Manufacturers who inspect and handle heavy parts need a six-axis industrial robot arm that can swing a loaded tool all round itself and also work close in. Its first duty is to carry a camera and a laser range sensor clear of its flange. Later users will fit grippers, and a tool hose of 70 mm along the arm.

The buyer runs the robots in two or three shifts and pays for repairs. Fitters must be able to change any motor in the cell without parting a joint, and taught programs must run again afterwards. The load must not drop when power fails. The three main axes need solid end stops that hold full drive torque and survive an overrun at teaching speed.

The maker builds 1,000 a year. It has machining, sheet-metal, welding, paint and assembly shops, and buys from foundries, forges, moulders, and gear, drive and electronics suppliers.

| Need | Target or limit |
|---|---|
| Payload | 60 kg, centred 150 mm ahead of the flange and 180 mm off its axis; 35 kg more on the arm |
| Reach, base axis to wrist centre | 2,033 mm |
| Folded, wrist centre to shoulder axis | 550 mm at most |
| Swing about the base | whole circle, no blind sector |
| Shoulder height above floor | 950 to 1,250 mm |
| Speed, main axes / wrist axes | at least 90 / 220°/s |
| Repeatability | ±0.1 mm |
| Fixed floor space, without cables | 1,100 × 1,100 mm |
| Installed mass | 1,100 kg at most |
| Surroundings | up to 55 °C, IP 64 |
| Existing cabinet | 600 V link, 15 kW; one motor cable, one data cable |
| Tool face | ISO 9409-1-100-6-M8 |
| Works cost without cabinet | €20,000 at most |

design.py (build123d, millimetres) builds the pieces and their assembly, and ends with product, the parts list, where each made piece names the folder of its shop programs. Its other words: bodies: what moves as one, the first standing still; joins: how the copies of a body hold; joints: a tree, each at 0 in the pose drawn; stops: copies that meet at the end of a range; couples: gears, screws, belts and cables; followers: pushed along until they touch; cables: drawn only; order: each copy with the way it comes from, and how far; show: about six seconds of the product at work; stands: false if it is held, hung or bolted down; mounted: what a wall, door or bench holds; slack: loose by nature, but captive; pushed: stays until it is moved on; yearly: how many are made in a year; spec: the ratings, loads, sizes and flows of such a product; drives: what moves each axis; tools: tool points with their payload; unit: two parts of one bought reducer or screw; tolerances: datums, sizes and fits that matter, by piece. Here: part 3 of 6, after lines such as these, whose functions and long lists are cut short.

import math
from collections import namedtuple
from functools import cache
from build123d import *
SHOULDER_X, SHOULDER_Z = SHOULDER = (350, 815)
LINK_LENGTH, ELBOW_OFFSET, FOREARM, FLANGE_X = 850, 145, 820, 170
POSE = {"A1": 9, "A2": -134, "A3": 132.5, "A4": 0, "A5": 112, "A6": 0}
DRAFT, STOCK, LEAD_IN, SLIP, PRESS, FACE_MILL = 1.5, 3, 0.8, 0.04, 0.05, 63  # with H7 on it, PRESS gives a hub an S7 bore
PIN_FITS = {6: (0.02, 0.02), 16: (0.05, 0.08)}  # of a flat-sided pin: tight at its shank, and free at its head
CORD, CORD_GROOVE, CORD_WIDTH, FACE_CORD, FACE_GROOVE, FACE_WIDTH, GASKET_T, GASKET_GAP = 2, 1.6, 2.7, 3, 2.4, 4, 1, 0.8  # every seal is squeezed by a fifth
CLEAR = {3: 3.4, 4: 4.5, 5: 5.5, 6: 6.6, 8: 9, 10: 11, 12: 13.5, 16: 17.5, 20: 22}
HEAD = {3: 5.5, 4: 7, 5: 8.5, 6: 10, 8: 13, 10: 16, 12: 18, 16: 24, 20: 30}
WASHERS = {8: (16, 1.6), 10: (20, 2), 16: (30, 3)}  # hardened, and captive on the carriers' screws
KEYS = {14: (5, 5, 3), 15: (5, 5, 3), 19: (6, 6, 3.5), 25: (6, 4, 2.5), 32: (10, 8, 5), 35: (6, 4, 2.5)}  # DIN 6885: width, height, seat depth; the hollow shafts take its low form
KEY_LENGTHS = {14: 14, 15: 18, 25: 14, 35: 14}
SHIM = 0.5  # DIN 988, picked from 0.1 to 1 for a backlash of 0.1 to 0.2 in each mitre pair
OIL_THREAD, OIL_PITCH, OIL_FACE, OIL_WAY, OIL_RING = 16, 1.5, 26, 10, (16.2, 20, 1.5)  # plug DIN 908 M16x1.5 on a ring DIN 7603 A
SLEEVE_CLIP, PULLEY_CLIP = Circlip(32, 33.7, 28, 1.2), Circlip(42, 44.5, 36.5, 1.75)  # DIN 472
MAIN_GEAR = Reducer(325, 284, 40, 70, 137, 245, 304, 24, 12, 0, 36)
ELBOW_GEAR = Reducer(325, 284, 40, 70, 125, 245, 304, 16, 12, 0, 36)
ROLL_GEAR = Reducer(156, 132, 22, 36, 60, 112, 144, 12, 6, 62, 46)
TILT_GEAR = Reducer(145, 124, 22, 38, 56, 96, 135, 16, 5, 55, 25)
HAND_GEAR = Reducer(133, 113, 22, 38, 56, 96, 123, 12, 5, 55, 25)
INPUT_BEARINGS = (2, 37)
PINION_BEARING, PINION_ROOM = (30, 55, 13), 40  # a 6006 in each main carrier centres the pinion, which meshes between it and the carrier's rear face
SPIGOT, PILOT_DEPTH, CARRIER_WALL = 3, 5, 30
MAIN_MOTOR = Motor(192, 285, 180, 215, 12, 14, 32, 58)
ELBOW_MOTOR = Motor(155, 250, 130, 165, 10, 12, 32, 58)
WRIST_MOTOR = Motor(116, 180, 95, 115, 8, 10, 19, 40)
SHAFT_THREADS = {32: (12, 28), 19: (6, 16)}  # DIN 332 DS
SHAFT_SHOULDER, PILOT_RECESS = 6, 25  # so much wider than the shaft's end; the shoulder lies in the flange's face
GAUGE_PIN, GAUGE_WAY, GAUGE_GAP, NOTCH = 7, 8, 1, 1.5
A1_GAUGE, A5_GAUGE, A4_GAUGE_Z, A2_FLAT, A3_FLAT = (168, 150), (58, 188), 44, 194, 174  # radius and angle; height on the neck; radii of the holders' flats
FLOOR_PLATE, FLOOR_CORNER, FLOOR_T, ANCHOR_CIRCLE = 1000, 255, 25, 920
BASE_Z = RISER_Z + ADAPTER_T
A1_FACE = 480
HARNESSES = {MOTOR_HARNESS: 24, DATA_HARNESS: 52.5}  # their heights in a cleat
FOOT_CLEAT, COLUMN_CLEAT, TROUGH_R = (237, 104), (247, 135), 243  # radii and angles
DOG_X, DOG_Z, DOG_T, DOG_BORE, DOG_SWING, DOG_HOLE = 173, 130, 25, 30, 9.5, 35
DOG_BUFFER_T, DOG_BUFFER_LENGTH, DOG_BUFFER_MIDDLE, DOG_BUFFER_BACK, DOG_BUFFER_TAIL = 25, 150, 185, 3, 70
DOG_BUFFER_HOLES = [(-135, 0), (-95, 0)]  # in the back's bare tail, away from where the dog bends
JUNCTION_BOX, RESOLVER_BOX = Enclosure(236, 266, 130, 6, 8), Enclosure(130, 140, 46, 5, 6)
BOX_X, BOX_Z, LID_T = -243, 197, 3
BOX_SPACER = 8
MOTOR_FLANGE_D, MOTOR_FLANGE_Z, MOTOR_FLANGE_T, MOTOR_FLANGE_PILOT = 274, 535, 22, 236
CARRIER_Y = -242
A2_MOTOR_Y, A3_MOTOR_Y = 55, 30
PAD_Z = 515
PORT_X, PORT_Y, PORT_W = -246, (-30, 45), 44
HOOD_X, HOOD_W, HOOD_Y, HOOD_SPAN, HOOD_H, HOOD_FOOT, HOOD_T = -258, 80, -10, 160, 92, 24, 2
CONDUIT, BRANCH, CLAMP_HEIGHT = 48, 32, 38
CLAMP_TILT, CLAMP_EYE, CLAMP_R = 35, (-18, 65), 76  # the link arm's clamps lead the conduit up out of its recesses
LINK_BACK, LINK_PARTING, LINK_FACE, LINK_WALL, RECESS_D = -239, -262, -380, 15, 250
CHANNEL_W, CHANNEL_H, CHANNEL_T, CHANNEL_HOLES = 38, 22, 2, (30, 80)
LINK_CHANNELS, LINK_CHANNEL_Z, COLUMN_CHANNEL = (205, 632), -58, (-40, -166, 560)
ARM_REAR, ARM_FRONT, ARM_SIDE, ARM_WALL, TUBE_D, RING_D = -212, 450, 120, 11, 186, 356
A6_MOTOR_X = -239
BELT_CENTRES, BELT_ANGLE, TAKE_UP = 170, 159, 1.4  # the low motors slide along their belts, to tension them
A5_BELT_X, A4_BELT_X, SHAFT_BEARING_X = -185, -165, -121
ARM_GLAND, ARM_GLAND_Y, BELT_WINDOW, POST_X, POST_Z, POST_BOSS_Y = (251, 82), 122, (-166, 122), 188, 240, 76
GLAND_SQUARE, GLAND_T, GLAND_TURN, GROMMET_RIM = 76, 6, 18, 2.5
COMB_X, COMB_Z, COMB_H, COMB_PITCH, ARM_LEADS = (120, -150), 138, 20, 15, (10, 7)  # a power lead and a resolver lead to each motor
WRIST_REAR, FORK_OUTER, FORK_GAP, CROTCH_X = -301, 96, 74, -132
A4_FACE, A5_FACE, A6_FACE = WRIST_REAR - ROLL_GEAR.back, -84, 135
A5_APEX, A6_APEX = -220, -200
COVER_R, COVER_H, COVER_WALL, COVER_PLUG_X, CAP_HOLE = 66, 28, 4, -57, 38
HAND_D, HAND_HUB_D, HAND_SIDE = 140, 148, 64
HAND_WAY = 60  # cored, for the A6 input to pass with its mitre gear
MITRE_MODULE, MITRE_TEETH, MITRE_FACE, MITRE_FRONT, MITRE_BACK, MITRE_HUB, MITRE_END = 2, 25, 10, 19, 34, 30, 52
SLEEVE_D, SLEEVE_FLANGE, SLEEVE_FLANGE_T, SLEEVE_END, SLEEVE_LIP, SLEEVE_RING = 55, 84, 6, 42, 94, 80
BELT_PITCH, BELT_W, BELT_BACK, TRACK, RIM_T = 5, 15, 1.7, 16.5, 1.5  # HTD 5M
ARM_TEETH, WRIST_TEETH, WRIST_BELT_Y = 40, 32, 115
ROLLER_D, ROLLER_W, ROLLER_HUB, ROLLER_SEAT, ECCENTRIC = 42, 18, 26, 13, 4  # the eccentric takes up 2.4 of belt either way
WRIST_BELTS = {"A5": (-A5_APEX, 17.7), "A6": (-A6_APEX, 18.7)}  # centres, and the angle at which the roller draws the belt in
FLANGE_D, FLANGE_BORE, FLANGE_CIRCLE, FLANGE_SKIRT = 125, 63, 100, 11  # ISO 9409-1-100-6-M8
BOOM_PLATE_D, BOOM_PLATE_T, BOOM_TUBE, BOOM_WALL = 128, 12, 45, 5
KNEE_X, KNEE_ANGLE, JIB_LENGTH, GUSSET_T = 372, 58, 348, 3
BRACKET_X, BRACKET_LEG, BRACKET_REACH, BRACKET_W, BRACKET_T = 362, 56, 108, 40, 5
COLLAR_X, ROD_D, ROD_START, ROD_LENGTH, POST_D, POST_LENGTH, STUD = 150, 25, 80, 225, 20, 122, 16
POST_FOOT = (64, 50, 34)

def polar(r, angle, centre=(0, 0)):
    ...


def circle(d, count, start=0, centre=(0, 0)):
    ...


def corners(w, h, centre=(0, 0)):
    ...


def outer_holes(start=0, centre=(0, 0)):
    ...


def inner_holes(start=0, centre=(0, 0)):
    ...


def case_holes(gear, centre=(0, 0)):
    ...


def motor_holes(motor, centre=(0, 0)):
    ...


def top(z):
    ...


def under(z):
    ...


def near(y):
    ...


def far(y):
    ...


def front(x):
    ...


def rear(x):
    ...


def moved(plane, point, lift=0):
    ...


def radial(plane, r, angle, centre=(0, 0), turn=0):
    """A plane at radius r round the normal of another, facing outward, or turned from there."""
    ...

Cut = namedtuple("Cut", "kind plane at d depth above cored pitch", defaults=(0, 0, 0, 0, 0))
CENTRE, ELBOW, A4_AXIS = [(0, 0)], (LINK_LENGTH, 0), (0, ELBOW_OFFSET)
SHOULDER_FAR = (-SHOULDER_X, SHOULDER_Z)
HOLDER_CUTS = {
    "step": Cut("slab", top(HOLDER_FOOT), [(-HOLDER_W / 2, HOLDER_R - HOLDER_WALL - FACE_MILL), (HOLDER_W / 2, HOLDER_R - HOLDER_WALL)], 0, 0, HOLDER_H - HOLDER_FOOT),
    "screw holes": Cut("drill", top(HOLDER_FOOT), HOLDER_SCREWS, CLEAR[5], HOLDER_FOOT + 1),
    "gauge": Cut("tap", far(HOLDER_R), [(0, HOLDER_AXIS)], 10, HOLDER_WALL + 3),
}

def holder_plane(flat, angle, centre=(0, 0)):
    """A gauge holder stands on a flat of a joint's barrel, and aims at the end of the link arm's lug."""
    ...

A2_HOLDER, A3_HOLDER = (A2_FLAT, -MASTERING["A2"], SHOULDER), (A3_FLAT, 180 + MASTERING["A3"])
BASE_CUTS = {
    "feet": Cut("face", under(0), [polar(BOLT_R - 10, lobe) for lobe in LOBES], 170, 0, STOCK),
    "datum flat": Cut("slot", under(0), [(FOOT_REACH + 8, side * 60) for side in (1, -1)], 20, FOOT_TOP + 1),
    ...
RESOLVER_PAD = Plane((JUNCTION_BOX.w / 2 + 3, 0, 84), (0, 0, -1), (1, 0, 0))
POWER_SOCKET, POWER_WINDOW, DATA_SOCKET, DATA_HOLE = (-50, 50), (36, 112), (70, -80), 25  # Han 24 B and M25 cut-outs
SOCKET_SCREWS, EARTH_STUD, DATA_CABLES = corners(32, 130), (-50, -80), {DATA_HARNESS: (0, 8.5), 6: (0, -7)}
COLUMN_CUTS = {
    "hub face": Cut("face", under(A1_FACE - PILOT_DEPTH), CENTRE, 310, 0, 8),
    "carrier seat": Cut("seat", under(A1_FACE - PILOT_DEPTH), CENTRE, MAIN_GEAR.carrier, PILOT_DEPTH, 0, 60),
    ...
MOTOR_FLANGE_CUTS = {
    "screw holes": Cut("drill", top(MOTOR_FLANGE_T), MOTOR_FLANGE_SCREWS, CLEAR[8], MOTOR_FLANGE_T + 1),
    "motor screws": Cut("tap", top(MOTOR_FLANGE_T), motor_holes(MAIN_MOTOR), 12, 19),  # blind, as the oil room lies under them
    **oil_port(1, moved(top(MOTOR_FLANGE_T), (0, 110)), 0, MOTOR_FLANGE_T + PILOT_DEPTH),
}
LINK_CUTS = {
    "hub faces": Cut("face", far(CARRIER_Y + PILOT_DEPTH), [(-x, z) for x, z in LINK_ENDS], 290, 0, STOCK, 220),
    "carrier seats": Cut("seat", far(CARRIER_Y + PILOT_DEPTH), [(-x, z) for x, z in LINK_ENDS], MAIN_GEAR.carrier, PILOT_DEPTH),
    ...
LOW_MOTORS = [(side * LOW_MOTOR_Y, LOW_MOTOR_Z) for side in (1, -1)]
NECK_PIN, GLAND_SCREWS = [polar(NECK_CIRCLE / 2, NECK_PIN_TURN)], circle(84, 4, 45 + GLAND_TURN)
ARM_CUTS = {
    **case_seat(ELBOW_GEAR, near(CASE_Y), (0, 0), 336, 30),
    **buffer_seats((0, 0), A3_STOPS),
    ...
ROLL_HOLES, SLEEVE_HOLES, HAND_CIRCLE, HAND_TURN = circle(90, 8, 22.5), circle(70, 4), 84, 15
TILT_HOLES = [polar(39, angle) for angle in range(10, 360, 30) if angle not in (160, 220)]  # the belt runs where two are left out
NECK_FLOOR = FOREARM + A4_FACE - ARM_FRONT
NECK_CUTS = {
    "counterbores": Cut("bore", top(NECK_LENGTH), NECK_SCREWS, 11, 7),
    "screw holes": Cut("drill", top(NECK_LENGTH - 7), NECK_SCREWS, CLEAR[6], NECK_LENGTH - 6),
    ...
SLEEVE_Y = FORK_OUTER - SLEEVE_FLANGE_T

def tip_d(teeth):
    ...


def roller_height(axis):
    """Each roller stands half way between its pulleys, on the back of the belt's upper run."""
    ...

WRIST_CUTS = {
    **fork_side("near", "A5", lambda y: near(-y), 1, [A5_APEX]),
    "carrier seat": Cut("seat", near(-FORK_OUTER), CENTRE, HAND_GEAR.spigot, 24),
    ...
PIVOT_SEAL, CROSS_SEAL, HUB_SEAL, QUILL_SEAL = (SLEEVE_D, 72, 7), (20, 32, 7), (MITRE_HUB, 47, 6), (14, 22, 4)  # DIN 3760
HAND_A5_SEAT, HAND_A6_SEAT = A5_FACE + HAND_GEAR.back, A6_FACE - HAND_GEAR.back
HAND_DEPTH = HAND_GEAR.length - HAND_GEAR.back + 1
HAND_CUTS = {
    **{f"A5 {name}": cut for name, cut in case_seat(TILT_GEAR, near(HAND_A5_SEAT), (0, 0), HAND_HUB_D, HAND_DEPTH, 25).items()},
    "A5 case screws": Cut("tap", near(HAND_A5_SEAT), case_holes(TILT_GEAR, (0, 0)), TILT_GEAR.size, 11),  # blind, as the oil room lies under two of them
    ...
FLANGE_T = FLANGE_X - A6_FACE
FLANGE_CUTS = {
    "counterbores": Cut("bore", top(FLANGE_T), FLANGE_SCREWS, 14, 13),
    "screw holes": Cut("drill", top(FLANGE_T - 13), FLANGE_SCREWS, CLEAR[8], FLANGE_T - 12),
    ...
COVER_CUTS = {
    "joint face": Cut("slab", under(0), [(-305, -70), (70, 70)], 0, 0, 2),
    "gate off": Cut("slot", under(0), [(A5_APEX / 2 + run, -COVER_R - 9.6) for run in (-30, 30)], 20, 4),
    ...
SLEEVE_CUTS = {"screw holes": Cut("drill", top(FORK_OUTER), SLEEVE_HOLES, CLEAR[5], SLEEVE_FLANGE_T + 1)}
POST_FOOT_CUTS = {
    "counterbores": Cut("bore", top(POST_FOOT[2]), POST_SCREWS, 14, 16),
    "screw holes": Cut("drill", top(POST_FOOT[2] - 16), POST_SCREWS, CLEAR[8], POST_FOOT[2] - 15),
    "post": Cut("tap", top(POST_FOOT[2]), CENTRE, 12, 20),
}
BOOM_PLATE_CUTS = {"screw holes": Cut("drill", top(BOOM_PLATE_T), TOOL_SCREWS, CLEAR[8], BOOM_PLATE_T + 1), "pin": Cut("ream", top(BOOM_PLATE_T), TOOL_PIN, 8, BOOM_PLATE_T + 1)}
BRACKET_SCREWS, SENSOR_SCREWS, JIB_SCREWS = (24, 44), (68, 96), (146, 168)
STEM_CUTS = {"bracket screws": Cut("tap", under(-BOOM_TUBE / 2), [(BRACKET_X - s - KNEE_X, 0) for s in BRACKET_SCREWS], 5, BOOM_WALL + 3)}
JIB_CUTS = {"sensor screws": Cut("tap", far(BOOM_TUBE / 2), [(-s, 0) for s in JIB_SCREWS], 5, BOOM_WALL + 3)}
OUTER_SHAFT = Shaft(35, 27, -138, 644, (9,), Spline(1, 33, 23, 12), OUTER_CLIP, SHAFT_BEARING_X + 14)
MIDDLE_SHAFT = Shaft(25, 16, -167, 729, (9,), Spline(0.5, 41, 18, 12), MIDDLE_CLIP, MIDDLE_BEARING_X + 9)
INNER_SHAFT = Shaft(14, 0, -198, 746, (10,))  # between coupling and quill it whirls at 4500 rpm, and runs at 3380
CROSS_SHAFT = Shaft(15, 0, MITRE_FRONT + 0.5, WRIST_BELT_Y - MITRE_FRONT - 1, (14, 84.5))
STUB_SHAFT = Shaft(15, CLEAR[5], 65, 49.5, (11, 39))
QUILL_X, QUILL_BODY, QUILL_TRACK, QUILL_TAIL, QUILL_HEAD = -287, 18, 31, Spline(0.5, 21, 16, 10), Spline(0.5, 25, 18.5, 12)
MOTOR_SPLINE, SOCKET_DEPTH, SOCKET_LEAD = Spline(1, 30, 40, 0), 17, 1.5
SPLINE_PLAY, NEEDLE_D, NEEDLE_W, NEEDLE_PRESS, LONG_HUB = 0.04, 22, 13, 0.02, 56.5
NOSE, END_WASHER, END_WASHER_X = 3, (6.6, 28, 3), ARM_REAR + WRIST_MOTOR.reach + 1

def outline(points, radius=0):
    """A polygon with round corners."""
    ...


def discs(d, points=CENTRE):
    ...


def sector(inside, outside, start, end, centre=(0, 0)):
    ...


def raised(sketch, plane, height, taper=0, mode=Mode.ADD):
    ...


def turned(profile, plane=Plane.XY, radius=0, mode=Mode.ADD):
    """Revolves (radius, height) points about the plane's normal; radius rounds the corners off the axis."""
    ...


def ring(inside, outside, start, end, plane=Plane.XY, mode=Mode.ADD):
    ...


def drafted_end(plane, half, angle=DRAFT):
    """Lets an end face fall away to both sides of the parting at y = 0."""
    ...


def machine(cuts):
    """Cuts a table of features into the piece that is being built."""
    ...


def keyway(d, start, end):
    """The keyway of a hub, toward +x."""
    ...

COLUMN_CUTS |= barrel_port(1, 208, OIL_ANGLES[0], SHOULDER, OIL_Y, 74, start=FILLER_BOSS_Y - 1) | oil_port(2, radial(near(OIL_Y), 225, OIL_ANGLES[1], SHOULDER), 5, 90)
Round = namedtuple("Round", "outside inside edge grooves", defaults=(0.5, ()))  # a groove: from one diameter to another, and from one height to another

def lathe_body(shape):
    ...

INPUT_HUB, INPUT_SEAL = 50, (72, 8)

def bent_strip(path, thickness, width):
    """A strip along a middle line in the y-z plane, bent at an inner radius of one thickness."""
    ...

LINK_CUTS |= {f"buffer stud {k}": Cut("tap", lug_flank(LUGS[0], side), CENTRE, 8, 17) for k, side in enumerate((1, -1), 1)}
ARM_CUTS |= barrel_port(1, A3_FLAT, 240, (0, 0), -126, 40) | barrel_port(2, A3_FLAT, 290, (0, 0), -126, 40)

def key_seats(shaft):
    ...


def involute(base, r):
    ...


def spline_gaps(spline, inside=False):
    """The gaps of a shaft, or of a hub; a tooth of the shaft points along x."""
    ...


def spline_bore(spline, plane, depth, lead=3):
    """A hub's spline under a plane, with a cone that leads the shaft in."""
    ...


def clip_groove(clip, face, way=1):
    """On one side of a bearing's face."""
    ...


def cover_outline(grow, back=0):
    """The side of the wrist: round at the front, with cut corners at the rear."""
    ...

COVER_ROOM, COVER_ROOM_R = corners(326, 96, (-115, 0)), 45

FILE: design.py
@cache
def cover_casting():
    with BuildPart() as cover:
        raised(cover_outline(0, -1), top(-2), COVER_H + 2, 4)
        fillet(cover.edges().group_by(Axis.Z)[-1], 8)
        raised(outline(corners(132, 78, (-179, 0)), 6), top(COVER_H), 1.5, 30)  # name field
        with BuildPart(mode=Mode.SUBTRACT) as room:
            raised(outline(COVER_ROOM, COVER_ROOM_R), top(-2), COVER_H - COVER_WALL + 2, 3)
            fillet(room.edges().group_by(Axis.Z)[-1], 5)
    return cover.part


def make_wrist_cover():
    with BuildPart() as cover:
        add(cover_casting())
        machine(COVER_CUTS)
    return cover.part


SLEEVE = Round([(SLEEVE_D - SLIP / 2, SLEEVE_END, SLEEVE_Y), (SLEEVE_FLANGE, SLEEVE_Y, FORK_OUTER)], [(32, SLEEVE_END, SLEEVE_LIP), (28, SLEEVE_LIP, FORK_OUTER)],
               grooves=[(SLEEVE_D, SLEEVE_D - 2 * CORD_GROOVE, SLEEVE_RING, SLEEVE_RING + CORD_WIDTH), clip_groove(SLEEVE_CLIP, MITRE_END, -1)])
SLEEVE_TRACK = (SLEEVE.outside[0][0], SLEEVE_END, SLEEVE_END + PIVOT_SEAL[2] + 1)  # the pivot seal runs here


def make_bearing_sleeve():
    with BuildPart() as sleeve:
        lathe_body(SLEEVE)
        machine(SLEEVE_CUTS)
    return sleeve.part


@cache
def hand_skin():
    r, hub = HAND_D / 2, HAND_HUB_D / 2
    with BuildPart() as hand:
        turned([(0, HAND_A5_SEAT - STOCK), (hub - 1.6, HAND_A5_SEAT - STOCK), (hub - 0.5, 0), (hub - 3, HAND_SIDE - 6), (hub - 11, HAND_SIDE + STOCK), (0, HAND_SIDE + STOCK)], far(0))
        turned([(0, 0), (r - 8, 0), (r, 36), (r, HAND_A6_SEAT + 5), (0, HAND_A6_SEAT + 5)], front(0))
        drafted_end(front(HAND_A6_SEAT + 4), r + 2)
    return hand.part


@cache
def hand_room():
    with BuildPart() as room:
        turned([(0, -100), (53, -100), (53, 39), (33, 39), (33, 100), (0, 100)], far(0), 2)
        floor = HAND_A6_SEAT - HAND_DEPTH + STOCK
        turned([(0, 0), (HAND_WAY / 2, 0), (HAND_WAY / 2, floor), (53, floor), (53, 135), (0, 135)], front(0))
    return room.part


def make_tilting_housing():
    with BuildPart() as hand:
        add(hand_skin())
        add(hand_room(), mode=Mode.SUBTRACT)
        machine(HAND_CUTS)
    return hand.part


TOOL_FLANGE = Round([(FLANGE_D, -FLANGE_SKIRT, FLANGE_T)],
                    [(HAND_GEAR.pilot + 2, -FLANGE_SKIRT, 0), (HAND_GEAR.spigot, 0, FLANGE_T - 8), (FLANGE_BORE, FLANGE_T - 8, FLANGE_T)], LEAD_IN)


def make_tool_flange():
    with BuildPart() as flange:
        lathe_body(TOOL_FLANGE)
        machine(FLANGE_CUTS)
    return flange.part


# Hose holders and boom

def make_post_foot():
    with BuildPart() as foot:
        extrude(outline(corners(*POST_FOOT[:2]), 5), POST_FOOT[2])
        machine(POST_FOOT_CUTS)
    return foot.part


HOSE_POST, HOSE_ROD = (Round([(d, 0, length)], [(0, 0, length)], 1) for d, length in ((POST_D, POST_LENGTH), (ROD_D, ROD_LENGTH)))
ROD_CUTS = {"stud": Cut("tap", under(0), CENTRE, 12, STUD + 3)}
POST_CUTS = ROD_CUTS | {"clamp stud": Cut("tap", top(POST_LENGTH), CENTRE, 12, STUD + 3)}


def make_hose_post():
    with BuildPart() as post:
        lathe_body(HOSE_POST)
        machine(POST_CUTS)
    return post.part


def make_hose_rod():
    with BuildPart() as rod:
        lathe_body(HOSE_ROD)
        machine(ROD_CUTS)
    return rod.part


BOOM_PLATE = Round([(FLANGE_BORE - SLIP, -PILOT_DEPTH, 0), (BOOM_PLATE_D, 0, BOOM_PLATE_T)], [(20, -PILOT_DEPTH, BOOM_PLATE_T)])


def make_boom_plate():
    with BuildPart() as plate:
        lathe_body(BOOM_PLATE)
        machine(BOOM_PLATE_CUTS)
    return plate.part


STEM_LENGTH, TUBE_CORNER = KNEE_X - FLANGE_X - BOOM_PLATE_T, 6


def mitred_tube(length):
    """Square tube from the knee along x, with half the knee's angle at that end."""
    with BuildSketch(Plane.YZ) as section:
        RectangleRounded(BOOM_TUBE, BOOM_TUBE, TUBE_CORNER)
        RectangleRounded(BOOM_TUBE - 2 * BOOM_WALL, BOOM_TUBE - 2 * BOOM_WALL, TUBE_CORNER - BOOM_WALL, mode=Mode.SUBTRACT)
    extrude(section.sketch, abs(length), both=True)
    lean = math.copysign(BOOM_TUBE * math.tan(math.radians(KNEE_ANGLE / 2)), length)
    raised(outline([(-lean, -BOOM_TUBE), (length, -BOOM_TUBE), (length, BOOM_TUBE), (lean, BOOM_TUBE)]), near(BOOM_TUBE), 2 * BOOM_TUBE, mode=Mode.INTERSECT)


def make_boom_stem():
    with BuildPart() as stem:
        mitred_tube(-STEM_LENGTH)
        machine(STEM_CUTS)
    return stem.part


def make_boom_jib():
    with BuildPart() as jib:
        mitred_tube(JIB_LENGTH)
        machine(JIB_CUTS)
    return jib.part


def make_boom_gusset():
    with BuildPart() as gusset:
        extrude(outline([(-95, -17), (7, -17), (56, 60), (54, 90), (26, 90), (-95, 19)], 4), GUSSET_T)
    return gusset.part


JIB_END = polar(JIB_LENGTH, KNEE_ANGLE)
TIP_X, TIP_Z, TIP_T, TIP_HEEL = 325, 335, 11, 159
TIP_OUTLINE = [polar(BOOM_TUBE / 2, KNEE_ANGLE - 90, JIB_END), (TIP_X, TIP_Z - TIP_T), (TIP_X, TIP_Z), (TIP_HEEL, TIP_Z), polar(BOOM_TUBE / 2, KNEE_ANGLE + 90, JIB_END)]


def make_boom_tip():
    with BuildPart() as tip:
        extrude(outline(TIP_OUTLINE, 1), BOOM_TUBE)
    return tip.part


def make_sensor_bracket():
    half = BRACKET_T / 2
    with BuildPart() as bracket:
        bent_strip([(BRACKET_LEG, half), (half, half), (half, BRACKET_REACH)], BRACKET_T, BRACKET_W)
        raised(discs(CLEAR[5], [(0, s) for s in BRACKET_SCREWS]), Plane.XY, BRACKET_T, mode=Mode.SUBTRACT)
        raised(discs(CLEAR[5], [(0, s) for s in SENSOR_SCREWS]), far(0), BRACKET_T, mode=Mode.SUBTRACT)
    return bracket.part

# Bought parts

@cache
def make_screw(size, length, head="cap"):
    r, end = size / 2, min(0.6, 0.12 * size)
    socket = {3: 2.5, 4: 3, 5: 4, 6: 5, 8: 6, 10: 8, 12: 10, 16: 14, 20: 17}[size]
    shank = [(0, -length), (r - end, -length), (r, end - length), (r, 0)]
    with BuildPart() as screw:
        if head == "cap":
            d, high = HEAD[size], size
            turned([*shank, (d / 2, 0), (d / 2, 0.9 * size), (d / 2 - 0.09 * size, size), (0, size)])
        elif head == "button":
            d, high, socket = {4: 7.6, 5: 9.5, 6: 10.5, 8: 14}[size], 0.55 * size, max(2.5, socket - 1)
            turned([*shank, (d / 2, 0), (d / 2, 0.15 * high), (0.42 * d, 0.55 * high), (0.24 * d, high), (0, high)])
        else:
            high, socket = 0, size / 2
            turned([*shank, (0, 0)])
        if head == "hex":
            raised(hexagon(HEAD[size]), Plane.XY, 0.625 * size)
        else:
            raised(hexagon(socket), under(high), 0.55 * (high or size), mode=Mode.SUBTRACT)
    return screw.part


@cache
def make_washer_screw(size, length):
    """From the underside of its captive washer."""
    d, thickness = WASHERS[size]
    with BuildPart() as screw:
        add(Pos(0, 0, thickness) * make_screw(size, length))
        ring(0, d, 0, thickness)
    return screw.part


def hexagon(flats):
    return outline(circle(flats / math.cos(math.radians(30)), 6))


@cache
def make_ring(inside, outside, length):
    with BuildPart() as part:
        ring(inside, outside, 0, length)
    return part.part


@cache
def make_stepped(*steps):
    """A plain turned part, from (diameter, from, to) steps."""
    with BuildPart() as part:
        lathe_body(Round(steps, [(0, steps[0][1], steps[-1][2])], LEAD_IN))
    return part.part


@cache
def make_nut(size):
    """ISO 4032."""
    with BuildPart() as nut:
        extrude(hexagon(HEAD[size]), {4: 3.2, 6: 5.2, 8: 6.8}[size])
        Hole(size / 2)
    return nut.part


def make_dog_pivot():
    head = DOG_T + 1.6
    return make_stepped((DOG_BORE + PRESS, 1 - DOG_HOLE, 0), (DOG_BORE - 0.1, 0, head), (DOG_BORE + 10, head, head + 6))


@cache
def make_earth_lug():
    """DIN 46234 ring terminal, its barrel along x."""
    with BuildPart() as lug:
        ring(8.4, 16, 0, 1)
        raised(outline(corners(12, 6, (12, 0))), Plane.XY, 1)
        raised(outline(corners(7, 7, (0, 3.5)), 3), front(12), 9)
    return lug.part


def make_anchor():
    """A resin anchor with its nut and washer."""  # the 170 in the concrete are left off
    with BuildPart() as part:
        add(make_stepped((20, -FLOOR_T, 0), (37, 0, 3), (20, 3, 30)))
        raised(hexagon(HEAD[20]), top(3), 18)
    return part.part


def raceway(r, width):
    # The balls are drawn as a rib of the outer ring
    return [(r, 0.3 * width), (r - 0.08 * width, width / 2), (r, 0.7 * width)]


@cache
def make_inner_ring(bore, outside, width):
    a = (bore + 0.32 * (outside - bore)) / 2
    with BuildPart() as part:
        turned([(bore / 2, 0), (a, 0), *raceway(a, width), (a, width), (bore / 2, width)])
    return part.part


@cache
def make_outer_ring(bore, outside, width):
    a, b = (bore + 0.32 * (outside - bore)) / 2 + 0.02, (outside - 0.32 * (outside - bore)) / 2
    with BuildPart() as part:
        turned([(a, 0.3), (b, 0.3), (b, 0), (outside / 2, 0), (outside / 2, width), (b, width), (b, width - 0.3), (a, width - 0.3), *raceway(a, width)[::-1]])
    return part.part


@cache
def make_circlip(clip):
    with BuildPart() as part:
        extrude(sector(*sorted((clip.groove / 2, clip.edge / 2)), 20, 340), clip.t)
    return part.part


@cache
def make_oil_plug():
    """DIN 908, from the underside of its collar."""
    with BuildPart() as plug:
        add(make_stepped((OIL_THREAD, -12, 1)))
        ring(0, 21, 0, 3)
        raised(hexagon(8), under(3), 7.5, mode=Mode.SUBTRACT)
    return plug.part


def key_on(d, middle, length):
    width, height, depth = KEYS[d]
    with BuildSketch(moved(front(d / 2 - depth), (0, middle))) as sketch:
        SlotOverall(length, width, rotation=90)
    extrude(sketch.sketch, height)


@cache
def make_key(d):
    """A parallel key, about the axis of its shaft."""
    with BuildPart() as key:
        key_on(d, 0, KEY_LENGTHS[d])
    return key.part


def reducer_layout(gear):
    """Diameter and width of the output bearings; where case, first bearing and second bearing begin; where case and carrier end."""
    d, w = round(gear.carrier + 0.55 * (gear.pilot - gear.carrier)), round(gear.length / 7)
    nose, case_end, carrier_end = (4, gear.length, gear.length - 5) if gear.spigot else (8, gear.length - 28, gear.length)
    return d, w, nose, nose + w, min(case_end, carrier_end) - w, case_end, carrier_end


ROLL_PINION = (54, 43, 55.9)


@cache
def make_reducer_case(gear):
    d, w, nose, first, second, end, carrier_end = reducer_layout(gear)
    seat = min(end, gear.back + 28)
    with BuildPart() as case:
        outside = [(gear.pilot - SLIP, nose, gear.front), (gear.d, gear.front, gear.back), (gear.pilot - SLIP, gear.back, seat)] + [(gear.pilot - 10, seat, end)] * (seat < end)
        inside = [(d, nose, first + w), (d - 5, first + w, second), (d, second, carrier_end + 1 if gear.spigot else end)] + [(gear.bore, carrier_end + 1, end)] * bool(gear.spigot)
        lathe_body(Round(outside, inside))
        ring(gear.pilot - 2 * CORD_GROOVE, gear.d, gear.back + 5, gear.back + 5 + CORD_WIDTH, mode=Mode.SUBTRACT)
        raised(discs(CLEAR[gear.size], case_holes(gear)), top(gear.front), gear.back - gear.front, mode=Mode.SUBTRACT)
        if gear is ROLL_GEAR:
            ring(HUB_SEAL[1], 61, end, A5_APEX - MITRE_BACK - SHIM - 16.2 - A4_FACE)
            machine({"notch": Cut("notch", front(gear.pilot / 2), [(0, 0), (0, A4_GAUGE_Z - NECK_FLOOR + 4)], 0, NOTCH)})
        if gear is TILT_GEAR:
            ring(0, gear.bore + 2, end - 1.5, end)
    return case.part


def carrier_holes(gear):
    """Size, depth and places of the threads in the output face."""
    wrist = {ROLL_GEAR: [(10, 21, ROLL_HOLES)], TILT_GEAR: [(8, 16, [(-x, z) for x, z in TILT_HOLES])], HAND_GEAR: [(8, 16, circle(HAND_CIRCLE, 6))]}
    return wrist.get(gear, [(10, 24, outer_holes()), (16, 30, inner_holes())])


def pinion_seat(gear):
    return gear.length - PINION_ROOM - PINION_BEARING[2], gear.length - PINION_ROOM


@cache
def make_reducer_carrier(gear):
    d, w, _, first, second, _, end = reducer_layout(gear)
    journal, start = gear.carrier - SLIP, -SPIGOT if gear.spigot else 0
    with BuildPart() as carrier:
        outside = [(gear.spigot - SLIP, start, 0)] * bool(gear.spigot) + [(journal, 0, first + w + 0.05), (d - 6, first + w + 0.05, second - 0.05), (journal, second - 0.05, end)]
        lathe_body(Round(outside, [(gear.bore, start, end)]))
        if gear is ROLL_GEAR:
            ring(gear.bore, ROLL_PINION[0] + 2, ROLL_PINION[1] - 0.1, end, mode=Mode.SUBTRACT)
        elif gear.spigot:
            ring(gear.bore, 42, INPUT_BEARINGS[0], INPUT_BEARINGS[1] + 9, mode=Mode.SUBTRACT)
        else:
            ring(gear.bore, PINION_BEARING[1], *pinion_seat(gear), mode=Mode.SUBTRACT)
        if gear is HAND_GEAR:
            ring(0, gear.bore + 2, start, -0.5)
            raised(discs(6, [polar(HAND_CIRCLE / 2, 30)]), Plane.XY, 10, mode=Mode.SUBTRACT)
        for size, depth, points in carrier_holes(gear):
            raised(discs(size, points), Plane.XY, depth, mode=Mode.SUBTRACT)
    return carrier.part


def make_output_bearing(gear):
    return make_ring(gear.carrier + 0.02, *reducer_layout(gear)[:2])


def make_lip_seal(gear):
    d, w = reducer_layout(gear)[:2]
    return make_ring(gear.carrier - SLIP, d, round(0.6 * w))


@cache
def make_o_ring(bore, cord=CORD):
    with BuildPart() as part:
        Torus((bore + cord) / 2, cord / 2)
    return part.part


def make_input_gear(seat, beyond):
    """From the motor's flange face, with its bearing so far away. The motor's spline only steers it: 0.2 between their seats is 0.03 at the mesh."""
    # The pinion is left plain, and its circlip is drawn in one with it
    (bore, _, width), d, hub, mouth = PINION_BEARING, MAIN_GEAR.bore - 1, -MAIN_MOTOR.reach - 14, MOTOR_SPLINE.length - MAIN_MOTOR.reach - 2
    tip, start, end = -seat - width - beyond, -seat - width - 0.05, 0.05 - seat
    with BuildPart() as gear:
        lathe_body(Round([(d, tip, start), (bore - 0.02, start, end), (d, end, hub), (INPUT_HUB, hub, -6)], [(0, tip, mouth), (MAIN_MOTOR.shaft + 3, mouth, -6)], LEAD_IN))
        spline_bore(MOTOR_SPLINE, top(mouth), MOTOR_SPLINE.length)
    return gear.part


def make_roll_input():
    """Hollow; its pinion runs between the carrier and the case's end wall."""
    with BuildPart() as part:
        journal, (_, start, end) = ROLL_GEAR.bore - 0.06, ROLL_PINION
        lathe_body(Round([(journal, 0, start), ROLL_PINION, (journal, end, 59)], [(OUTER_SHAFT.bore, 0, 59)]))
        spline_bore(OUTER_SHAFT.spline, under(0), 26)
    return part.part


def input_journals(start, end):
    """The eccentric of a wrist reducer's input lies between its two bearings."""
    first, second = INPUT_BEARINGS[0] + 9.05, INPUT_BEARINGS[1] - 0.05
    return [(HAND_GEAR.bore - 0.06, start, first), (32, first, second), (HAND_GEAR.bore - 0.06, second, end)]


def make_tilt_input():
    """It ends flush with the unit, so that the hand slides into the fork; the stub shaft plugs into it."""
    floor, end = -A5_FACE - STUB_SHAFT.start, TILT_GEAR.length - 2
    with BuildPart() as part:
        lathe_body(Round(input_journals(-SPIGOT, end), [(STUB_SHAFT.d + 0.02, -SPIGOT, floor + 0.5), (5, floor + 0.5, floor + 12), (0, floor + 12, end)], 0.3))
        keyway(STUB_SHAFT.d, -SPIGOT, floor)
    return part.part


def make_hand_input():
    shoulder, tip = A6_FACE - MITRE_END, A6_FACE - CROSS_SHAFT.start
    with BuildPart() as part:
        lathe_body(Round([*input_journals(0, shoulder), (CROSS_SHAFT.d, shoulder, tip)], [(0, 0, tip - 11), (5, tip - 11, tip)], 0.3))
        machine(key_seats(CROSS_SHAFT._replace(keys=[tip - CROSS_SHAFT.keys[0]])))
    return part.part


def motor_layout(motor):
    """Diameters of stator and rotor, and where stator, brake and resolver begin and end."""
    return round(0.8 * motor.square), round(0.5 * motor.square), *[(round(a * motor.length), round(b * motor.length)) for a, b in ((0.13, 0.58), (0.62, 0.78), (0.87, 0.96))]


SOCKET_D, SOCKET_X, SOCKET_RISE, SOCKET_BACK, PLUG_LENGTH, RESOLVER_D = 26, 19, 19, 40, 42, 52


@cache
def make_motor_case(motor):
    stator, _, (start, _), (_, end), resolver = motor_layout(motor)
    side, notch = motor.square, motor.square - motor.circle / math.sqrt(2) + HEAD[motor.size] + 5
    with BuildPart() as case:
        raised(outline(corners(side, side), round(side / 10)), Plane.XY, motor.flange)
        for z0, z1, size in ((motor.flange, start, side), (start, end, side - 3), (end, motor.length, side)):
            with BuildSketch(top(z0)):
                Rectangle(size, size)
                with Locations(*corners(side, side)):
                    RectangleRounded(notch, notch, HEAD[motor.size] / 2 + 2, mode=Mode.SUBTRACT)
            extrude(amount=z1 - z0)
        raised(outline(circle(0.72 * side, 8, 22.5), 6), top(motor.length), 12, 12)
        ring(0, motor.pilot - SLIP, -3.5, 0)
        for x in (SOCKET_X, -SOCKET_X):
            raised(outline(corners(SOCKET_D - 4, 24, (-x, motor.length - 20)), 3), far(side / 2 - 2), SOCKET_RISE + 2)
            socket = moved(top(motor.length - SOCKET_BACK), (x, side / 2 + SOCKET_RISE))
            turned([(0, 8), (10, 8), (10, 0), (SOCKET_D / 2, 0), (SOCKET_D / 2, 30), (9, 34), (0, 34)], socket)
        raised(discs(CLEAR[motor.size], motor_holes(motor)), Plane.XY, motor.flange, mode=Mode.SUBTRACT)
        shaft = [(motor.shaft + more + 0.06, (-4, depth)) for more, depth in ((PILOT_RECESS, 1), (SHAFT_SHOULDER, start), (0, resolver[1]))]
        for d, span in (*shaft, (stator, (start, end)), (RESOLVER_D, resolver)):
            ring(0, d, *span, mode=Mode.SUBTRACT)
    return case.part


@cache
def make_motor_rotor(motor):
    _, rotor, (start, end), (brake, _), (_, last) = motor_layout(motor)
    with BuildPart() as part:
        d, (size, depth) = motor.shaft - 0.01, SHAFT_THREADS[motor.shaft]
        lathe_body(Round([(d, -motor.reach, 0), (d + SHAFT_SHOULDER, 0, start + 0.1), (rotor, start + 0.1, end), (d + 10, end, brake - 0.1), (d, brake - 0.1, last - 1)],
                         [(size, -motor.reach, depth - motor.reach), (0, depth - motor.reach, last - 1)]))
        if motor is WRIST_MOTOR:
            key_on(motor.shaft, -motor.reach / 2, motor.reach - 8)
        else:
            raised(spline_gaps(MOTOR_SPLINE), top(-motor.reach), MOTOR_SPLINE.length, mode=Mode.SUBTRACT)
    return part.part


@cache
def make_motor_part(motor, name):
    outside, rotor, stator, brake, resolver = motor_layout(motor)
    with BuildPart() as part:
        ring(*{"stator": (rotor + 1.5, outside, *stator), "brake": (motor.shaft + 1, outside, *brake), "resolver": (motor.shaft + 1, RESOLVER_D, *resolver)}[name])
    return part.part


def sockets(motor):
    """Where the power plug and the resolver plug sit."""
    return [moved(under(motor.length - SOCKET_BACK), (x, -motor.square / 2 - SOCKET_RISE)).location for x in (SOCKET_X, -SOCKET_X)]


def make_coupling():
    with BuildPart() as part:
        lathe_body(Round([(40, 0, 34), (32, 34, 52)], [(WRIST_MOTOR.shaft, 0, 32), (INNER_SHAFT.d, 32, 52)]))
        keyway(WRIST_MOTOR.shaft, 0, 32)
        keyway(INNER_SHAFT.d, 32, 52)
    return part.part


# The belts' teeth are left plain

def make_arm_belt():
    """From the first pulley's axis along x."""
    with BuildPart() as belt:
        with BuildSketch(top((TRACK - BELT_W) / 2)):
            SlotCenterPoint((BELT_CENTRES / 2, 0), (0, 0), tip_d(ARM_TEETH) + 2 * BELT_BACK)
            SlotCenterPoint((BELT_CENTRES / 2, 0), (0, 0), tip_d(ARM_TEETH), mode=Mode.SUBTRACT)
        extrude(amount=BELT_W)
    return belt.part


def make_wrist_belt(axis):
    centres, angle = WRIST_BELTS[axis]
    roller = (centres / 2, roller_height(axis))
    with BuildPart() as belt:
        with BuildSketch(top((TRACK - BELT_W) / 2)):
            for back, mode in ((BELT_BACK, Mode.ADD), (0, Mode.SUBTRACT)):
                r, bend = tip_d(WRIST_TEETH) / 2 + back, ROLLER_D / 2 + BELT_BACK - back
                with BuildLine() as line:
                    arcs = [CenterArc((0, 0), r, 90 - angle, 180 + angle), CenterArc((centres, 0), r, -90, 180 + angle), CenterArc(roller, bend, 270 + angle, -2 * angle)]
                    for arc, following in zip(arcs, arcs[1:] + arcs[:1]):
                        Line(arc @ 1, following @ 0)
                make_face(line.edges(), mode=mode)
        extrude(amount=BELT_W)
    return belt.part


@cache
def mitre_blank():
    """Straight 20 degree teeth, laid out on the back cone; the apex is the origin."""
    pitch_r, m, half = MITRE_MODULE * MITRE_TEETH / 2, MITRE_MODULE, math.sqrt(0.5)
    cone, hub = pitch_r / half, (MITRE_HUB + 0.015) / 2  # m5 bearing seat
    base, toe = cone * math.cos(math.radians(20)), 1 - MITRE_FACE / cone

    def on_cone(height, scale=1):
        return (scale * (pitch_r + height * half), scale * (pitch_r - height * half))

    def flank(height, side, scale):
        angle = side * ((math.pi * m / 2 + 0.1) / (2 * cone) + involute(base, cone + height) - involute(base, cone))
        r, z = on_cone((cone + height) * math.cos(angle) - cone, scale)
        return (scale * (cone + height) * math.sin(angle), -r, z)

    def gap(scale):
        left, right = ([flank(h * m, side, scale) for h in (-1.25, 0, 1.2)] for side in (-1, 1))
        return Face(Wire([Edge.make_three_point_arc(*left), Edge.make_line(left[2], right[2]), Edge.make_three_point_arc(*right[::-1]), Edge.make_line(right[0], left[0])]))

    with BuildPart() as gear:
        turned([(0, MITRE_FRONT), (13, MITRE_FRONT), on_cone(-1.25 * m, toe), on_cone(m, toe), on_cone(m), on_cone(-3 * m), (18.5, 31), (18.5, MITRE_BACK),
                (hub, MITRE_BACK), (hub, MITRE_END - 2.5), (hub - 0.5, MITRE_END - 2), (0, MITRE_END - 2)])
        space = loft([gap(toe - 0.05), gap(1.05)], mode=Mode.PRIVATE)
        with PolarLocations(0, MITRE_TEETH):
            add(space, mode=Mode.SUBTRACT)
    return gear.part


@cache
def make_mitre_gear(shaft):
    with BuildPart() as gear:
        add(mitre_blank())
        if shaft is CROSS_SHAFT:
            ring(0, 23, MITRE_END - 2, MITRE_END - SHIM)
            ring(0, shaft.d + 0.02, 0, MITRE_END, mode=Mode.SUBTRACT)
            keyway(shaft.d, 0, MITRE_END)
        elif shaft is MIDDLE_SHAFT:
            ring(0, MITRE_HUB - SLIP, MITRE_END - 2.5, LONG_HUB)
            floor = MITRE_FRONT + NEEDLE_W + QUILL_SEAL[2]
            ring(0, NEEDLE_D - NEEDLE_PRESS, 0, floor, mode=Mode.SUBTRACT)
            spline_bore(shaft.spline, top(LONG_HUB), LONG_HUB - floor)
        else:
            spline_bore(QUILL_HEAD, under(MITRE_FRONT), MITRE_END - MITRE_FRONT, SOCKET_LEAD)
    return gear.part


@cache
def make_buffer(d, high):
    with BuildPart() as buffer:
        ring(0, 8, -14, 0)
        turned([(0, 0), (d / 2, 0), (d / 2, high - 3), (d / 2 - 2, high), (0, high)])
    return buffer.part


@cache
def make_buffer_bar(start, end, tail=0):
    """The steel back of the dog's buffer, or the polyurethane that is bonded to it."""
    with BuildPart() as bar:
        raised(outline(corners(DOG_BUFFER_LENGTH + tail, DOG_T, (-tail / 2, 0))) - discs(CLEAR[6], DOG_BUFFER_HOLES), top(start), end - start)
    return bar.part


def make_gauge(distance):
    """So far from the face with the notch."""  # its sprung pin is drawn at rest, in one with it
    tip = GAUGE_GAP - distance
    with BuildPart() as gauge:
        add(make_stepped((10, -10, 0), (14, 0, 6), (11, 6, 16)))
        turned([(0, tip), (GAUGE_PIN / 2, tip + 6), (GAUGE_PIN / 2, 0), (0, 0)])
    return gauge.part


def make_cap(hole, rim, socket=0):
    with BuildPart() as cap:
        turned([(0, 0), (hole / 2 - 2, 0), (hole / 2 - 2, -4), (hole / 2 - 0.5, -4), (hole / 2 + 0.4, -3), (hole / 2 + 0.4, 0), (rim / 2, 0), (rim / 2 - 1, 2), (0, 2)])
        if socket:
            ring(0, socket + 6, -4, 0)
            raised(hexagon(socket), under(2), 4.5, mode=Mode.SUBTRACT)
    return cap.part


def make_fitting(hole, bore, length):
    """A conduit fitting or grommet that clips into a hole."""
    with BuildPart() as fitting:
        lathe_body(Round([(hole, -12, 0), (hole + 10, 0, 6), (hole + 5, 6, length)], [(bore, -12, length)], 1))
    return fitting.part


def make_flanged_fitting():
    with BuildPart() as fitting:
        raised(Rot(0, 0, GLAND_TURN) * outline(corners(GLAND_SQUARE, GLAND_SQUARE), 8) - discs(CONDUIT + 1) - discs(CLEAR[5], GLAND_SCREWS), Plane.XY, GLAND_T)
        lathe_body(Round([(CONDUIT + 13, 1, 26)], [(CONDUIT + 1, 1, 26)], 1))
    return fitting.part


def make_grommet(hole, wall, cables, slant=0):
    """Closes a hole round its cables, which are given by diameter and place."""
    with BuildPart() as grommet:
        add(make_stepped((hole + wall / 4, -wall, 0), (hole + 8, 0, GROMMET_RIM)))
        for d, place in cables:
            with Locations(Location((*place, 0), (0, slant, 0))):
                Cylinder(d / 2, 100, mode=Mode.SUBTRACT)
    return grommet.part


def make_port_trim():
    with BuildPart() as trim:
        for width, start, end, mode in ((PORT_W + 0.6, -24, 0, Mode.ADD), (PORT_W + 3, 0, 2, Mode.ADD), (PORT_W - 4, -24, 2, Mode.SUBTRACT)):
            with BuildSketch(top(start)):
                SlotCenterPoint((0, sum(PORT_Y) / 2), (0, PORT_Y[1]), width)
            extrude(amount=end - start, mode=mode)
    return trim.part


def make_data_plug():
    """From the mouth of its M23 union nut."""
    with BuildPart() as plug:
        add(make_stepped((28, 0, 22), (22, 22, 44), (14, 44, 52)))
        ring(0, 23, 0, 12, mode=Mode.SUBTRACT)
    return plug.part


def make_roller_hub():
    """A spanner turns it round its screw, which then clamps it."""
    with BuildPart() as hub:
        add(make_stepped((ROLLER_HUB + 4, 0, 1.7), (ROLLER_HUB - 0.06, 1.7, ROLLER_W + 1.9)))
        raised(hexagon(27), top(ROLLER_W + 1.9), 3)
        raised(discs(CLEAR[8] - 0.6, [(ECCENTRIC, 0)]), Plane.XY, ROLLER_SEAT, mode=Mode.SUBTRACT)
        raised(discs(HEAD[8] + 1, [(ECCENTRIC, 0)]), top(ROLLER_SEAT), ROLLER_W, mode=Mode.SUBTRACT)
    return hub.part


LEVEL_EYE = moved(front(0), (0, CLAMP_HEIGHT))
ANGLED_EYE = radial(near(0), 0, CLAMP_TILT, CLAMP_EYE)


@cache
def make_conduit_clamp(eye):
    """On its stud; the conduit runs along the eye's normal."""
    with BuildPart() as clamp:
        turned([(0, -14), (4, -14), (4, 0), (11, 0), (11, eye.origin.Z - 20), (0, eye.origin.Z - 20)])
        ring(0, CONDUIT + 6, -40, 40, eye, Mode.SUBTRACT)
        turned([(CONDUIT / 2 + 1, -14), (32, -14), (32, 14), (CONDUIT / 2 + 1, 14)], eye, 2)
    return clamp.part


def make_harness_cleat():
    """On its stud, with the harnesses along y, one over the other."""
    half = [(19, 0), (19, 38), (13.5, 44), (13.5, 66)]
    with BuildPart() as cleat:
        ring(0, 8, -14, 0)
        raised(outline(half + [(-x, z) for x, z in half[::-1]], 3), near(11), 22)
        for d, z in HARNESSES.items():
            raised(discs(d, [(0, z)]), near(11), 22, mode=Mode.SUBTRACT)
    return cleat.part


COMB_HOLES, LEAD_HOLES = [COMB_PITCH * (2.5 - k) for k in range(6)], [polar(17, angle) for angle in (135, 90, 45, 180, 225, 0, 315, 270)]


def make_lead_comb():
    """On its stud, with the leads along x."""
    with BuildPart() as comb:
        turned([(0, -10), (4, -10), (4, 0), (8, 0), (8, COMB_H - 9), (0, COMB_H - 9)])
        raised(outline(corners(6 * COMB_PITCH + 4, 20, (0, COMB_H)), 4), front(-9), 18)
        for k, y in enumerate(COMB_HOLES):
            raised(discs(ARM_LEADS[k % 2], [(y, COMB_H)]), front(-9), 18, mode=Mode.SUBTRACT)
    return comb.part


def make_box_spacer():
    with BuildPart() as spacer:
        add(make_stepped((16, -14, 1)))
        raised(hexagon(22), Plane.XY, BOX_SPACER)
        Hole(4)
    return spacer.part


def make_bonding_stud():
    with BuildPart() as part:
        add(make_stepped((8, -7, 18)))
        raised(hexagon(HEAD[8]), Plane.XY, 7)
    return part.part


def make_flat_sided_pin(d, shank, length):
    """Bears along x only, so that it needs no close distance from the round pin or the pilot that it works with."""
    r, land = d / 2 + 1, d / 10
    with BuildPart() as pin:
        add(make_stepped((d + PIN_FITS[d][0], 0, shank), (d - PIN_FITS[d][1], shank, length)))
        for side in (1, -1):
            flats = [(-r, land), (-d / 2, land), (0, 0.75 * d / 2), (d / 2, land), (r, land), (r, r), (-r, r)]
            raised(outline([(x, side * y) for x, y in flats]), top(shank), length - shank, mode=Mode.SUBTRACT)
    return pin.part


def make_wear_ring():
    with BuildPart() as part:
        half = [(CONDUIT / 2, 30), (34, 30), (34, 2), (28, 2)]
        turned(half + [(r, -z) for r, z in half[::-1]])
        fillet(part.edges().filter_by(GeomType.CIRCLE).group_by(SortBy.RADIUS)[-1], 4.5)
    return part.part


def make_channel(length):
    """Strut channel along x, open upward."""
    with BuildPart() as channel:
        with BuildSketch(front(0)):
            with Locations((0, CHANNEL_H / 2)):
                RectangleRounded(CHANNEL_W, CHANNEL_H, 3)
                RectangleRounded(CHANNEL_W - 2 * CHANNEL_T, CHANNEL_H - 2 * CHANNEL_T, 1, mode=Mode.SUBTRACT)
            with Locations((0, CHANNEL_H - 3)):
                Rectangle(24, 6)
                Rectangle(20, 6, mode=Mode.SUBTRACT)
        extrude(amount=length)
        with BuildSketch():
            with Locations(*[(x, 0) for x in range(CHANNEL_HOLES[0], length - 20, 50)]):
                SlotOverall(24, CLEAR[8])
        extrude(amount=CHANNEL_T, mode=Mode.SUBTRACT)
    return channel.part


def make_pipe_clamp():
    """Two straps and their bolt, hooked under the channel's lips."""
    with BuildPart() as clamp:
        ring(30, 35, -15, 15, moved(near(0), (0, 19)))
        for x in (-16.5, 16.5):
            raised(outline(corners(2.5, 30, (x, 0))), Plane.XY, 19)
            raised(outline(corners(2.5, 20, (x, 0))), top(-9), 9)
        raised(outline(corners(7, 22), 2), top(35), 19)
        raised(hexagon(11), moved(front(-10), (0, 46)), 20)
    return clamp.part


def make_clamp_cushion():
    with BuildPart() as cushion:
        lathe_body(Round([(35, -18, -15), (30, -15, 15), (35, 15, 18)], [(22, -18, 18)]))
    return cushion.part


def make_hose_clamp():
    """Gripping clamp for a hose of 70, on a stud."""
    with BuildPart() as clamp:
        turned([(35, -16), (54, -16), (54, 16), (35, 16)], moved(front(0), (0, 66)), 4)
        turned([(0, -STUD), (6, -STUD), (6, 0), (11, 0), (11, 18), (0, 18)])
        raised(outline(corners(26, 30), 3), top(112), 10)
    return clamp.part


def make_hose_latch():
    with BuildPart() as latch:
        raised(outline([(-14, 0), (14, 0), (12, 26), (4, 50), (-2, 50), (-4, 22)], 2), front(-10), 20)
    return latch.part


def make_rod_clamp():
    """Gripping clamp for a hose of 70, with a saddle for the rod along z."""
    with BuildPart() as clamp:
        turned([(35, -30), (52, -30), (52, -14), (46, -14), (46, 14), (52, 14), (52, 30), (35, 30)], moved(front(-12), (62, 0)), 2)
        raised(outline(corners(42, 46, (0, 2)), 8), top(-28), 56)
        ring(0, ROD_D, -60, 60, mode=Mode.SUBTRACT)
        raised(discs(10, corners(24, 32)), near(-20), 7)
    return clamp.part


def make_flange_collar():
    with BuildPart() as collar:
        for z in (-18, 4):
            ring(FLANGE_D, FLANGE_D + 19, z, z + 14)
        for x in (-72, 72):
            raised(outline(corners(14, 18, (x, 0)), 3), top(-18), 36)
        raised(outline(corners(36, 36), 3), far(66), ROD_START - 66)
        ring(0, 12, ROD_START, ROD_START + STUD, far(0))
    return collar.part


CAMERA_HOLES = circle(SENSOR_SCREWS[1] - SENSOR_SCREWS[0], 2)


def make_camera():
    """From the middle of its mounting face."""
    with BuildPart() as camera:
        raised(outline(corners(52, 44), 4), Plane.XY, 78)
        raised(outline(corners(30, 56, (-6, 38)), 3), far(22), 1.5)
        ring(0, 28, 78, 82, moved(Plane.XY, (8, 0)))
        ring(0, 10, 0, 10, moved(rear(-26), (0, 62)))
        raised(discs(5, CAMERA_HOLES), Plane.XY, 11, mode=Mode.SUBTRACT)
    return camera.part


def make_range_sensor():
    """On its lug, from the first screw."""
    with BuildPart() as sensor:
        raised(outline([(12, -12), (12, 2), (62, 36), (40, 58), (-32, 14), (-32, -12)], 4), Plane.XY, 3)
        with Locations(Location((44, 55, 3), (0, 0, KNEE_ANGLE))):
            Box(44, 56, 26, align=(Align.CENTER, Align.CENTER, Align.MIN))
        raised(discs(CLEAR[5], [(JIB_SCREWS[0] - s, 0) for s in JIB_SCREWS]), Plane.XY, 3, mode=Mode.SUBTRACT)
    return sensor.part


def make_power_socket():
    with BuildPart() as socket:
        raised(outline(corners(43, 141), 4), Plane.XY, 4)
        raised(outline(corners(POWER_WINDOW[0] - 1, POWER_WINDOW[1] - 1), 3), top(-20), 48)
        for side in (1, -1):
            raised(outline([(side * u, z) for u, z in ((16, 6), (24, 6), (24, 34), (21.5, 34), (21.5, 10), (16, 10))]), near(40), 80)  # locking lever
        raised(discs(CLEAR[5], SOCKET_SCREWS), Plane.XY, 4, mode=Mode.SUBTRACT)
    return socket.part


def make_power_plug():
    with BuildPart() as plug:
        raised(outline(corners(43, 119), 6), top(12), 58)
        fillet(plug.edges().group_by(Axis.Z)[-1], 5)
        raised(outline(corners(POWER_WINDOW[0] - 1, POWER_WINDOW[1] - 1), 3), top(12), 16, mode=Mode.SUBTRACT)
        raised(hexagon(32), moved(near(-59), (0, 46)), 22)
    return plug.part


# Where the links stand

RISER = Rot(0, 0, POSE["A1"])
BASE = Pos(0, 0, BASE_Z) * RISER
COLUMN = Pos(0, 0, BASE_Z)
LINK = COLUMN * Pos(SHOULDER_X, 0, SHOULDER_Z) * Rot(0, POSE["A2"], 0)
ARM = LINK * Pos(LINK_LENGTH, 0, 0) * Rot(0, POSE["A3"], 0)
WRIST = ARM * Pos(FOREARM, 0, ELBOW_OFFSET)
HAND = WRIST * Rot(0, POSE["A5"], 0)
KNEE = HAND * Pos(KNEE_X, 0, 0)
JIB = KNEE * Rot(0, -KNEE_ANGLE, 0)
X, Y, Z = Vector(1, 0, 0), Vector(0, 1, 0), Vector(0, 0, 1)


def on(frame, plane, point=(0, 0), lift=0):
    return frame * moved(plane, point, lift).location


def spots(frame, cut, lift=0):
    """The places of the screws in a feature's holes, their heads so far over it."""
    return [on(frame, cut.plane, point, lift) for point in cut.at]


def named(frame, cuts, name, lift=0):
    return [place for key, cut in cuts.items() if name in key for place in spots(frame, cut, lift)]


def axle(frame, point, way):
    """A place on a shaft's axis, with the key on top."""
    return frame * Plane(point, Z, way).location


def along_a4(x, way=X):
    return axle(ARM, (x, 0, ELBOW_OFFSET), way)


FLIP = Rot(180, 0, 0)
GEARS = {  # reducer, and the places of its case and its carrier
    "A1": (MAIN_GEAR, on(BASE, under(A1_FACE)), on(COLUMN, under(A1_FACE))),
    "A2": (MAIN_GEAR, on(COLUMN, far(CARRIER_Y), SHOULDER_FAR), on(LINK, far(CARRIER_Y))),
    "A3": (ELBOW_GEAR, on(ARM, far(CARRIER_Y)), on(LINK, far(CARRIER_Y), (-LINK_LENGTH, 0)) * Rot(0, 0, 180)),
    "A4": (ROLL_GEAR, on(WRIST, front(A4_FACE)), on(WRIST, front(A4_FACE))),
    "A5": (TILT_GEAR, on(HAND, far(A5_FACE)), on(WRIST, far(A5_FACE))),
    "A6": (HAND_GEAR, on(HAND, rear(A6_FACE)), on(HAND, rear(A6_FACE)) * Rot(0, 0, -15)),
}
MOTORS = {
    "A1": (MAIN_MOTOR, on(COLUMN, top(MOTOR_FLANGE_Z + MOTOR_FLANGE_T)) * Rot(0, 0, 90)),
    "A2": (MAIN_MOTOR, on(COLUMN, far(A2_MOTOR_Y), SHOULDER_FAR)),
    "A3": (ELBOW_MOTOR, on(ARM, far(A3_MOTOR_Y)) * Rot(0, 0, 90)),
    "A4": (WRIST_MOTOR, on(ARM, rear(ARM_REAR), LOW_MOTORS[0])),
    "A5": (WRIST_MOTOR, on(ARM, rear(ARM_REAR), LOW_MOTORS[1]) * Rot(0, 0, 90)),
    "A6": (WRIST_MOTOR, on(ARM, rear(A6_MOTOR_X), A4_AXIS) * Rot(0, 0, 90)),
}
PLUGS = {axis: [place * socket for socket in sockets(motor)] for axis, (motor, place) in MOTORS.items()}
JUNCTION = on(BASE, rear(BOX_X), (0, BOX_Z))
CONNECTORS = JUNCTION * Pos(0, 0, JUNCTION_BOX.depth + GASKET_GAP)
X30, X31 = (on(CONNECTORS, top(LID_T), point) for point in (POWER_SOCKET, DATA_SOCKET))
RESOLVER = on(JUNCTION, RESOLVER_PAD)
A1_FLANGE = on(COLUMN, top(MOTOR_FLANGE_Z))
HOOD = on(COLUMN, top(PAD_Z), (HOOD_X, HOOD_Y))
WRIST_NECK = on(ARM, front(ARM_FRONT), A4_AXIS)
CARTRIDGES = [axle(WRIST, (A5_APEX, 0, 0), -Y), axle(WRIST, (A6_APEX, 0, 0), Y), axle(WRIST, (0, 0, 0), Y)]
WRIST_AXLES = [*CARTRIDGES, axle(WRIST, (0, 0, 0), -Y)]
A6_AXLE = axle(HAND, (0, 0, 0), X) * Rot(0, 0, POSE["A5"])
GEAR_ENDS = [*[place * Pos(0, 0, MITRE_FRONT) * FLIP for place in (*CARTRIDGES, A6_AXLE)], along_a4(FOREARM + A6_APEX + MITRE_END - 2)]
MOTOR_PULLEYS = [axle(ARM, (x + TRACK, -y, z), -X) for x, (y, z) in zip((A4_BELT_X, A5_BELT_X), LOW_MOTORS)]
END_WASHERS = [axle(ARM, (END_WASHER_X, -y, z), X) for y, z in LOW_MOTORS]
COVERS = [on(WRIST, near(-FORK_OUTER - GASKET_GAP)), on(WRIST, far(FORK_OUTER + GASKET_GAP)) * Rot(0, 0, 180)]
LID, UNDER_LID = RESOLVER * Pos(0, 0, RESOLVER_BOX.depth + GASKET_GAP), Pos(0, 0, -(GASKET_T + GASKET_GAP) / 2)
FLANGE, BOOM = on(HAND, front(A6_FACE)), on(HAND, front(FLANGE_X))

BRACKET = HAND * Plane((BRACKET_X, 0, -BOOM_TUBE / 2), -Y, -Z).location
CAMERA = HAND * Plane((BRACKET_X, 0, -BOOM_TUBE / 2 - sum(SENSOR_SCREWS) / 2), -Z, X).location
RANGE_SENSOR = on(JIB, far(BOOM_TUBE / 2), (-JIB_SCREWS[0], 0))
POST = on(ARM, top(POST_Z), (POST_X, 0))
POST_TOP = POST * Pos(0, 0, POST_FOOT[2] + POST_LENGTH)
CHANNELS = [*[on(LINK, near(LINK_FACE), (x, LINK_CHANNEL_Z)) * Rot(0, 0, 90) for x in LINK_CHANNELS],
            on(COLUMN, near(COLUMN_CHANNEL[1]), COLUMN_CHANNEL[::2]) * Rot(0, 0, 90)]
PIPE_CLAMPS = [CHANNELS[k] * Pos(x, 0, CHANNEL_H) for k, row in ((1, (84, 126, 168, 210)), (2, (108, 166, 210, 252))) for x in row]
ANGLED_CLAMPS = [place * Rot(0, 0, turn) for place, turn in zip(spots(LINK, LINK_CUTS["clamp studs"]), (180, 0))]
CLEATS = [spots(frame, cuts["cleat stud"])[0] * Rot(0, 0, angle) for frame, cuts, angle in ((BASE, BASE_CUTS, FOOT_CLEAT[1]), (COLUMN, COLUMN_CUTS, -COLUMN_CLEAT[1]))]
DOG = on(BASE, front(DOG_X + 1), (0, DOG_Z)) * Rot(0, 0, DOG_SWING)
WEAR_RING = COLUMN * Plane((299, -408, 679), z_dir=(0.4, -0.13, 0.9)).location
HOLDERS = [on(COLUMN, holder_plane(*A2_HOLDER)), on(ARM, holder_plane(*A3_HOLDER)), on(HAND, front(A6_FACE - HAND_GEAR.front)) * Rot(0, 0, -90)]
GAUGES = {axis: spots(frame, cuts[f"{axis} gauge"])[0] for axis, frame, cuts in (("A1", COLUMN, COLUMN_CUTS), ("A4", WRIST_NECK, NECK_CUTS), ("A5", WRIST, WRIST_CUTS))}
GAUGES |= {axis: spots(place, HOLDER_CUTS["gauge"])[0] for axis, place in zip(("A2", "A3", "A6"), HOLDERS)}
# Gear oil ISO VG 150 fills the three main gear rooms to three quarters; the mitre gears dip in it, 0.5 l in the wrist body and 0.3 l in the tilting housing
OIL_PLUGS = [place for frame, cuts in ((BASE, BASE_CUTS), (COLUMN, COLUMN_CUTS), (ARM, ARM_CUTS), (A1_FLANGE, MOTOR_FLANGE_CUTS), (WRIST, WRIST_CUTS), (HAND, HAND_CUTS))
             for place in named(frame, cuts, "oil plug")]
BUFFERS = named(COLUMN, COLUMN_CUTS, "buffer stud") + named(ARM, ARM_CUTS, "buffer stud") + named(LINK, LINK_CUTS, "buffer stud")
BANDS = [BASE, BASE * Rot(0, 0, 180)]
ROLLERS = [place * Rot(0, 0, turn) * Pos(-ECCENTRIC, 0) for place, turn in zip(named(WRIST, WRIST_CUTS, "tension screw"), (0, 180))]
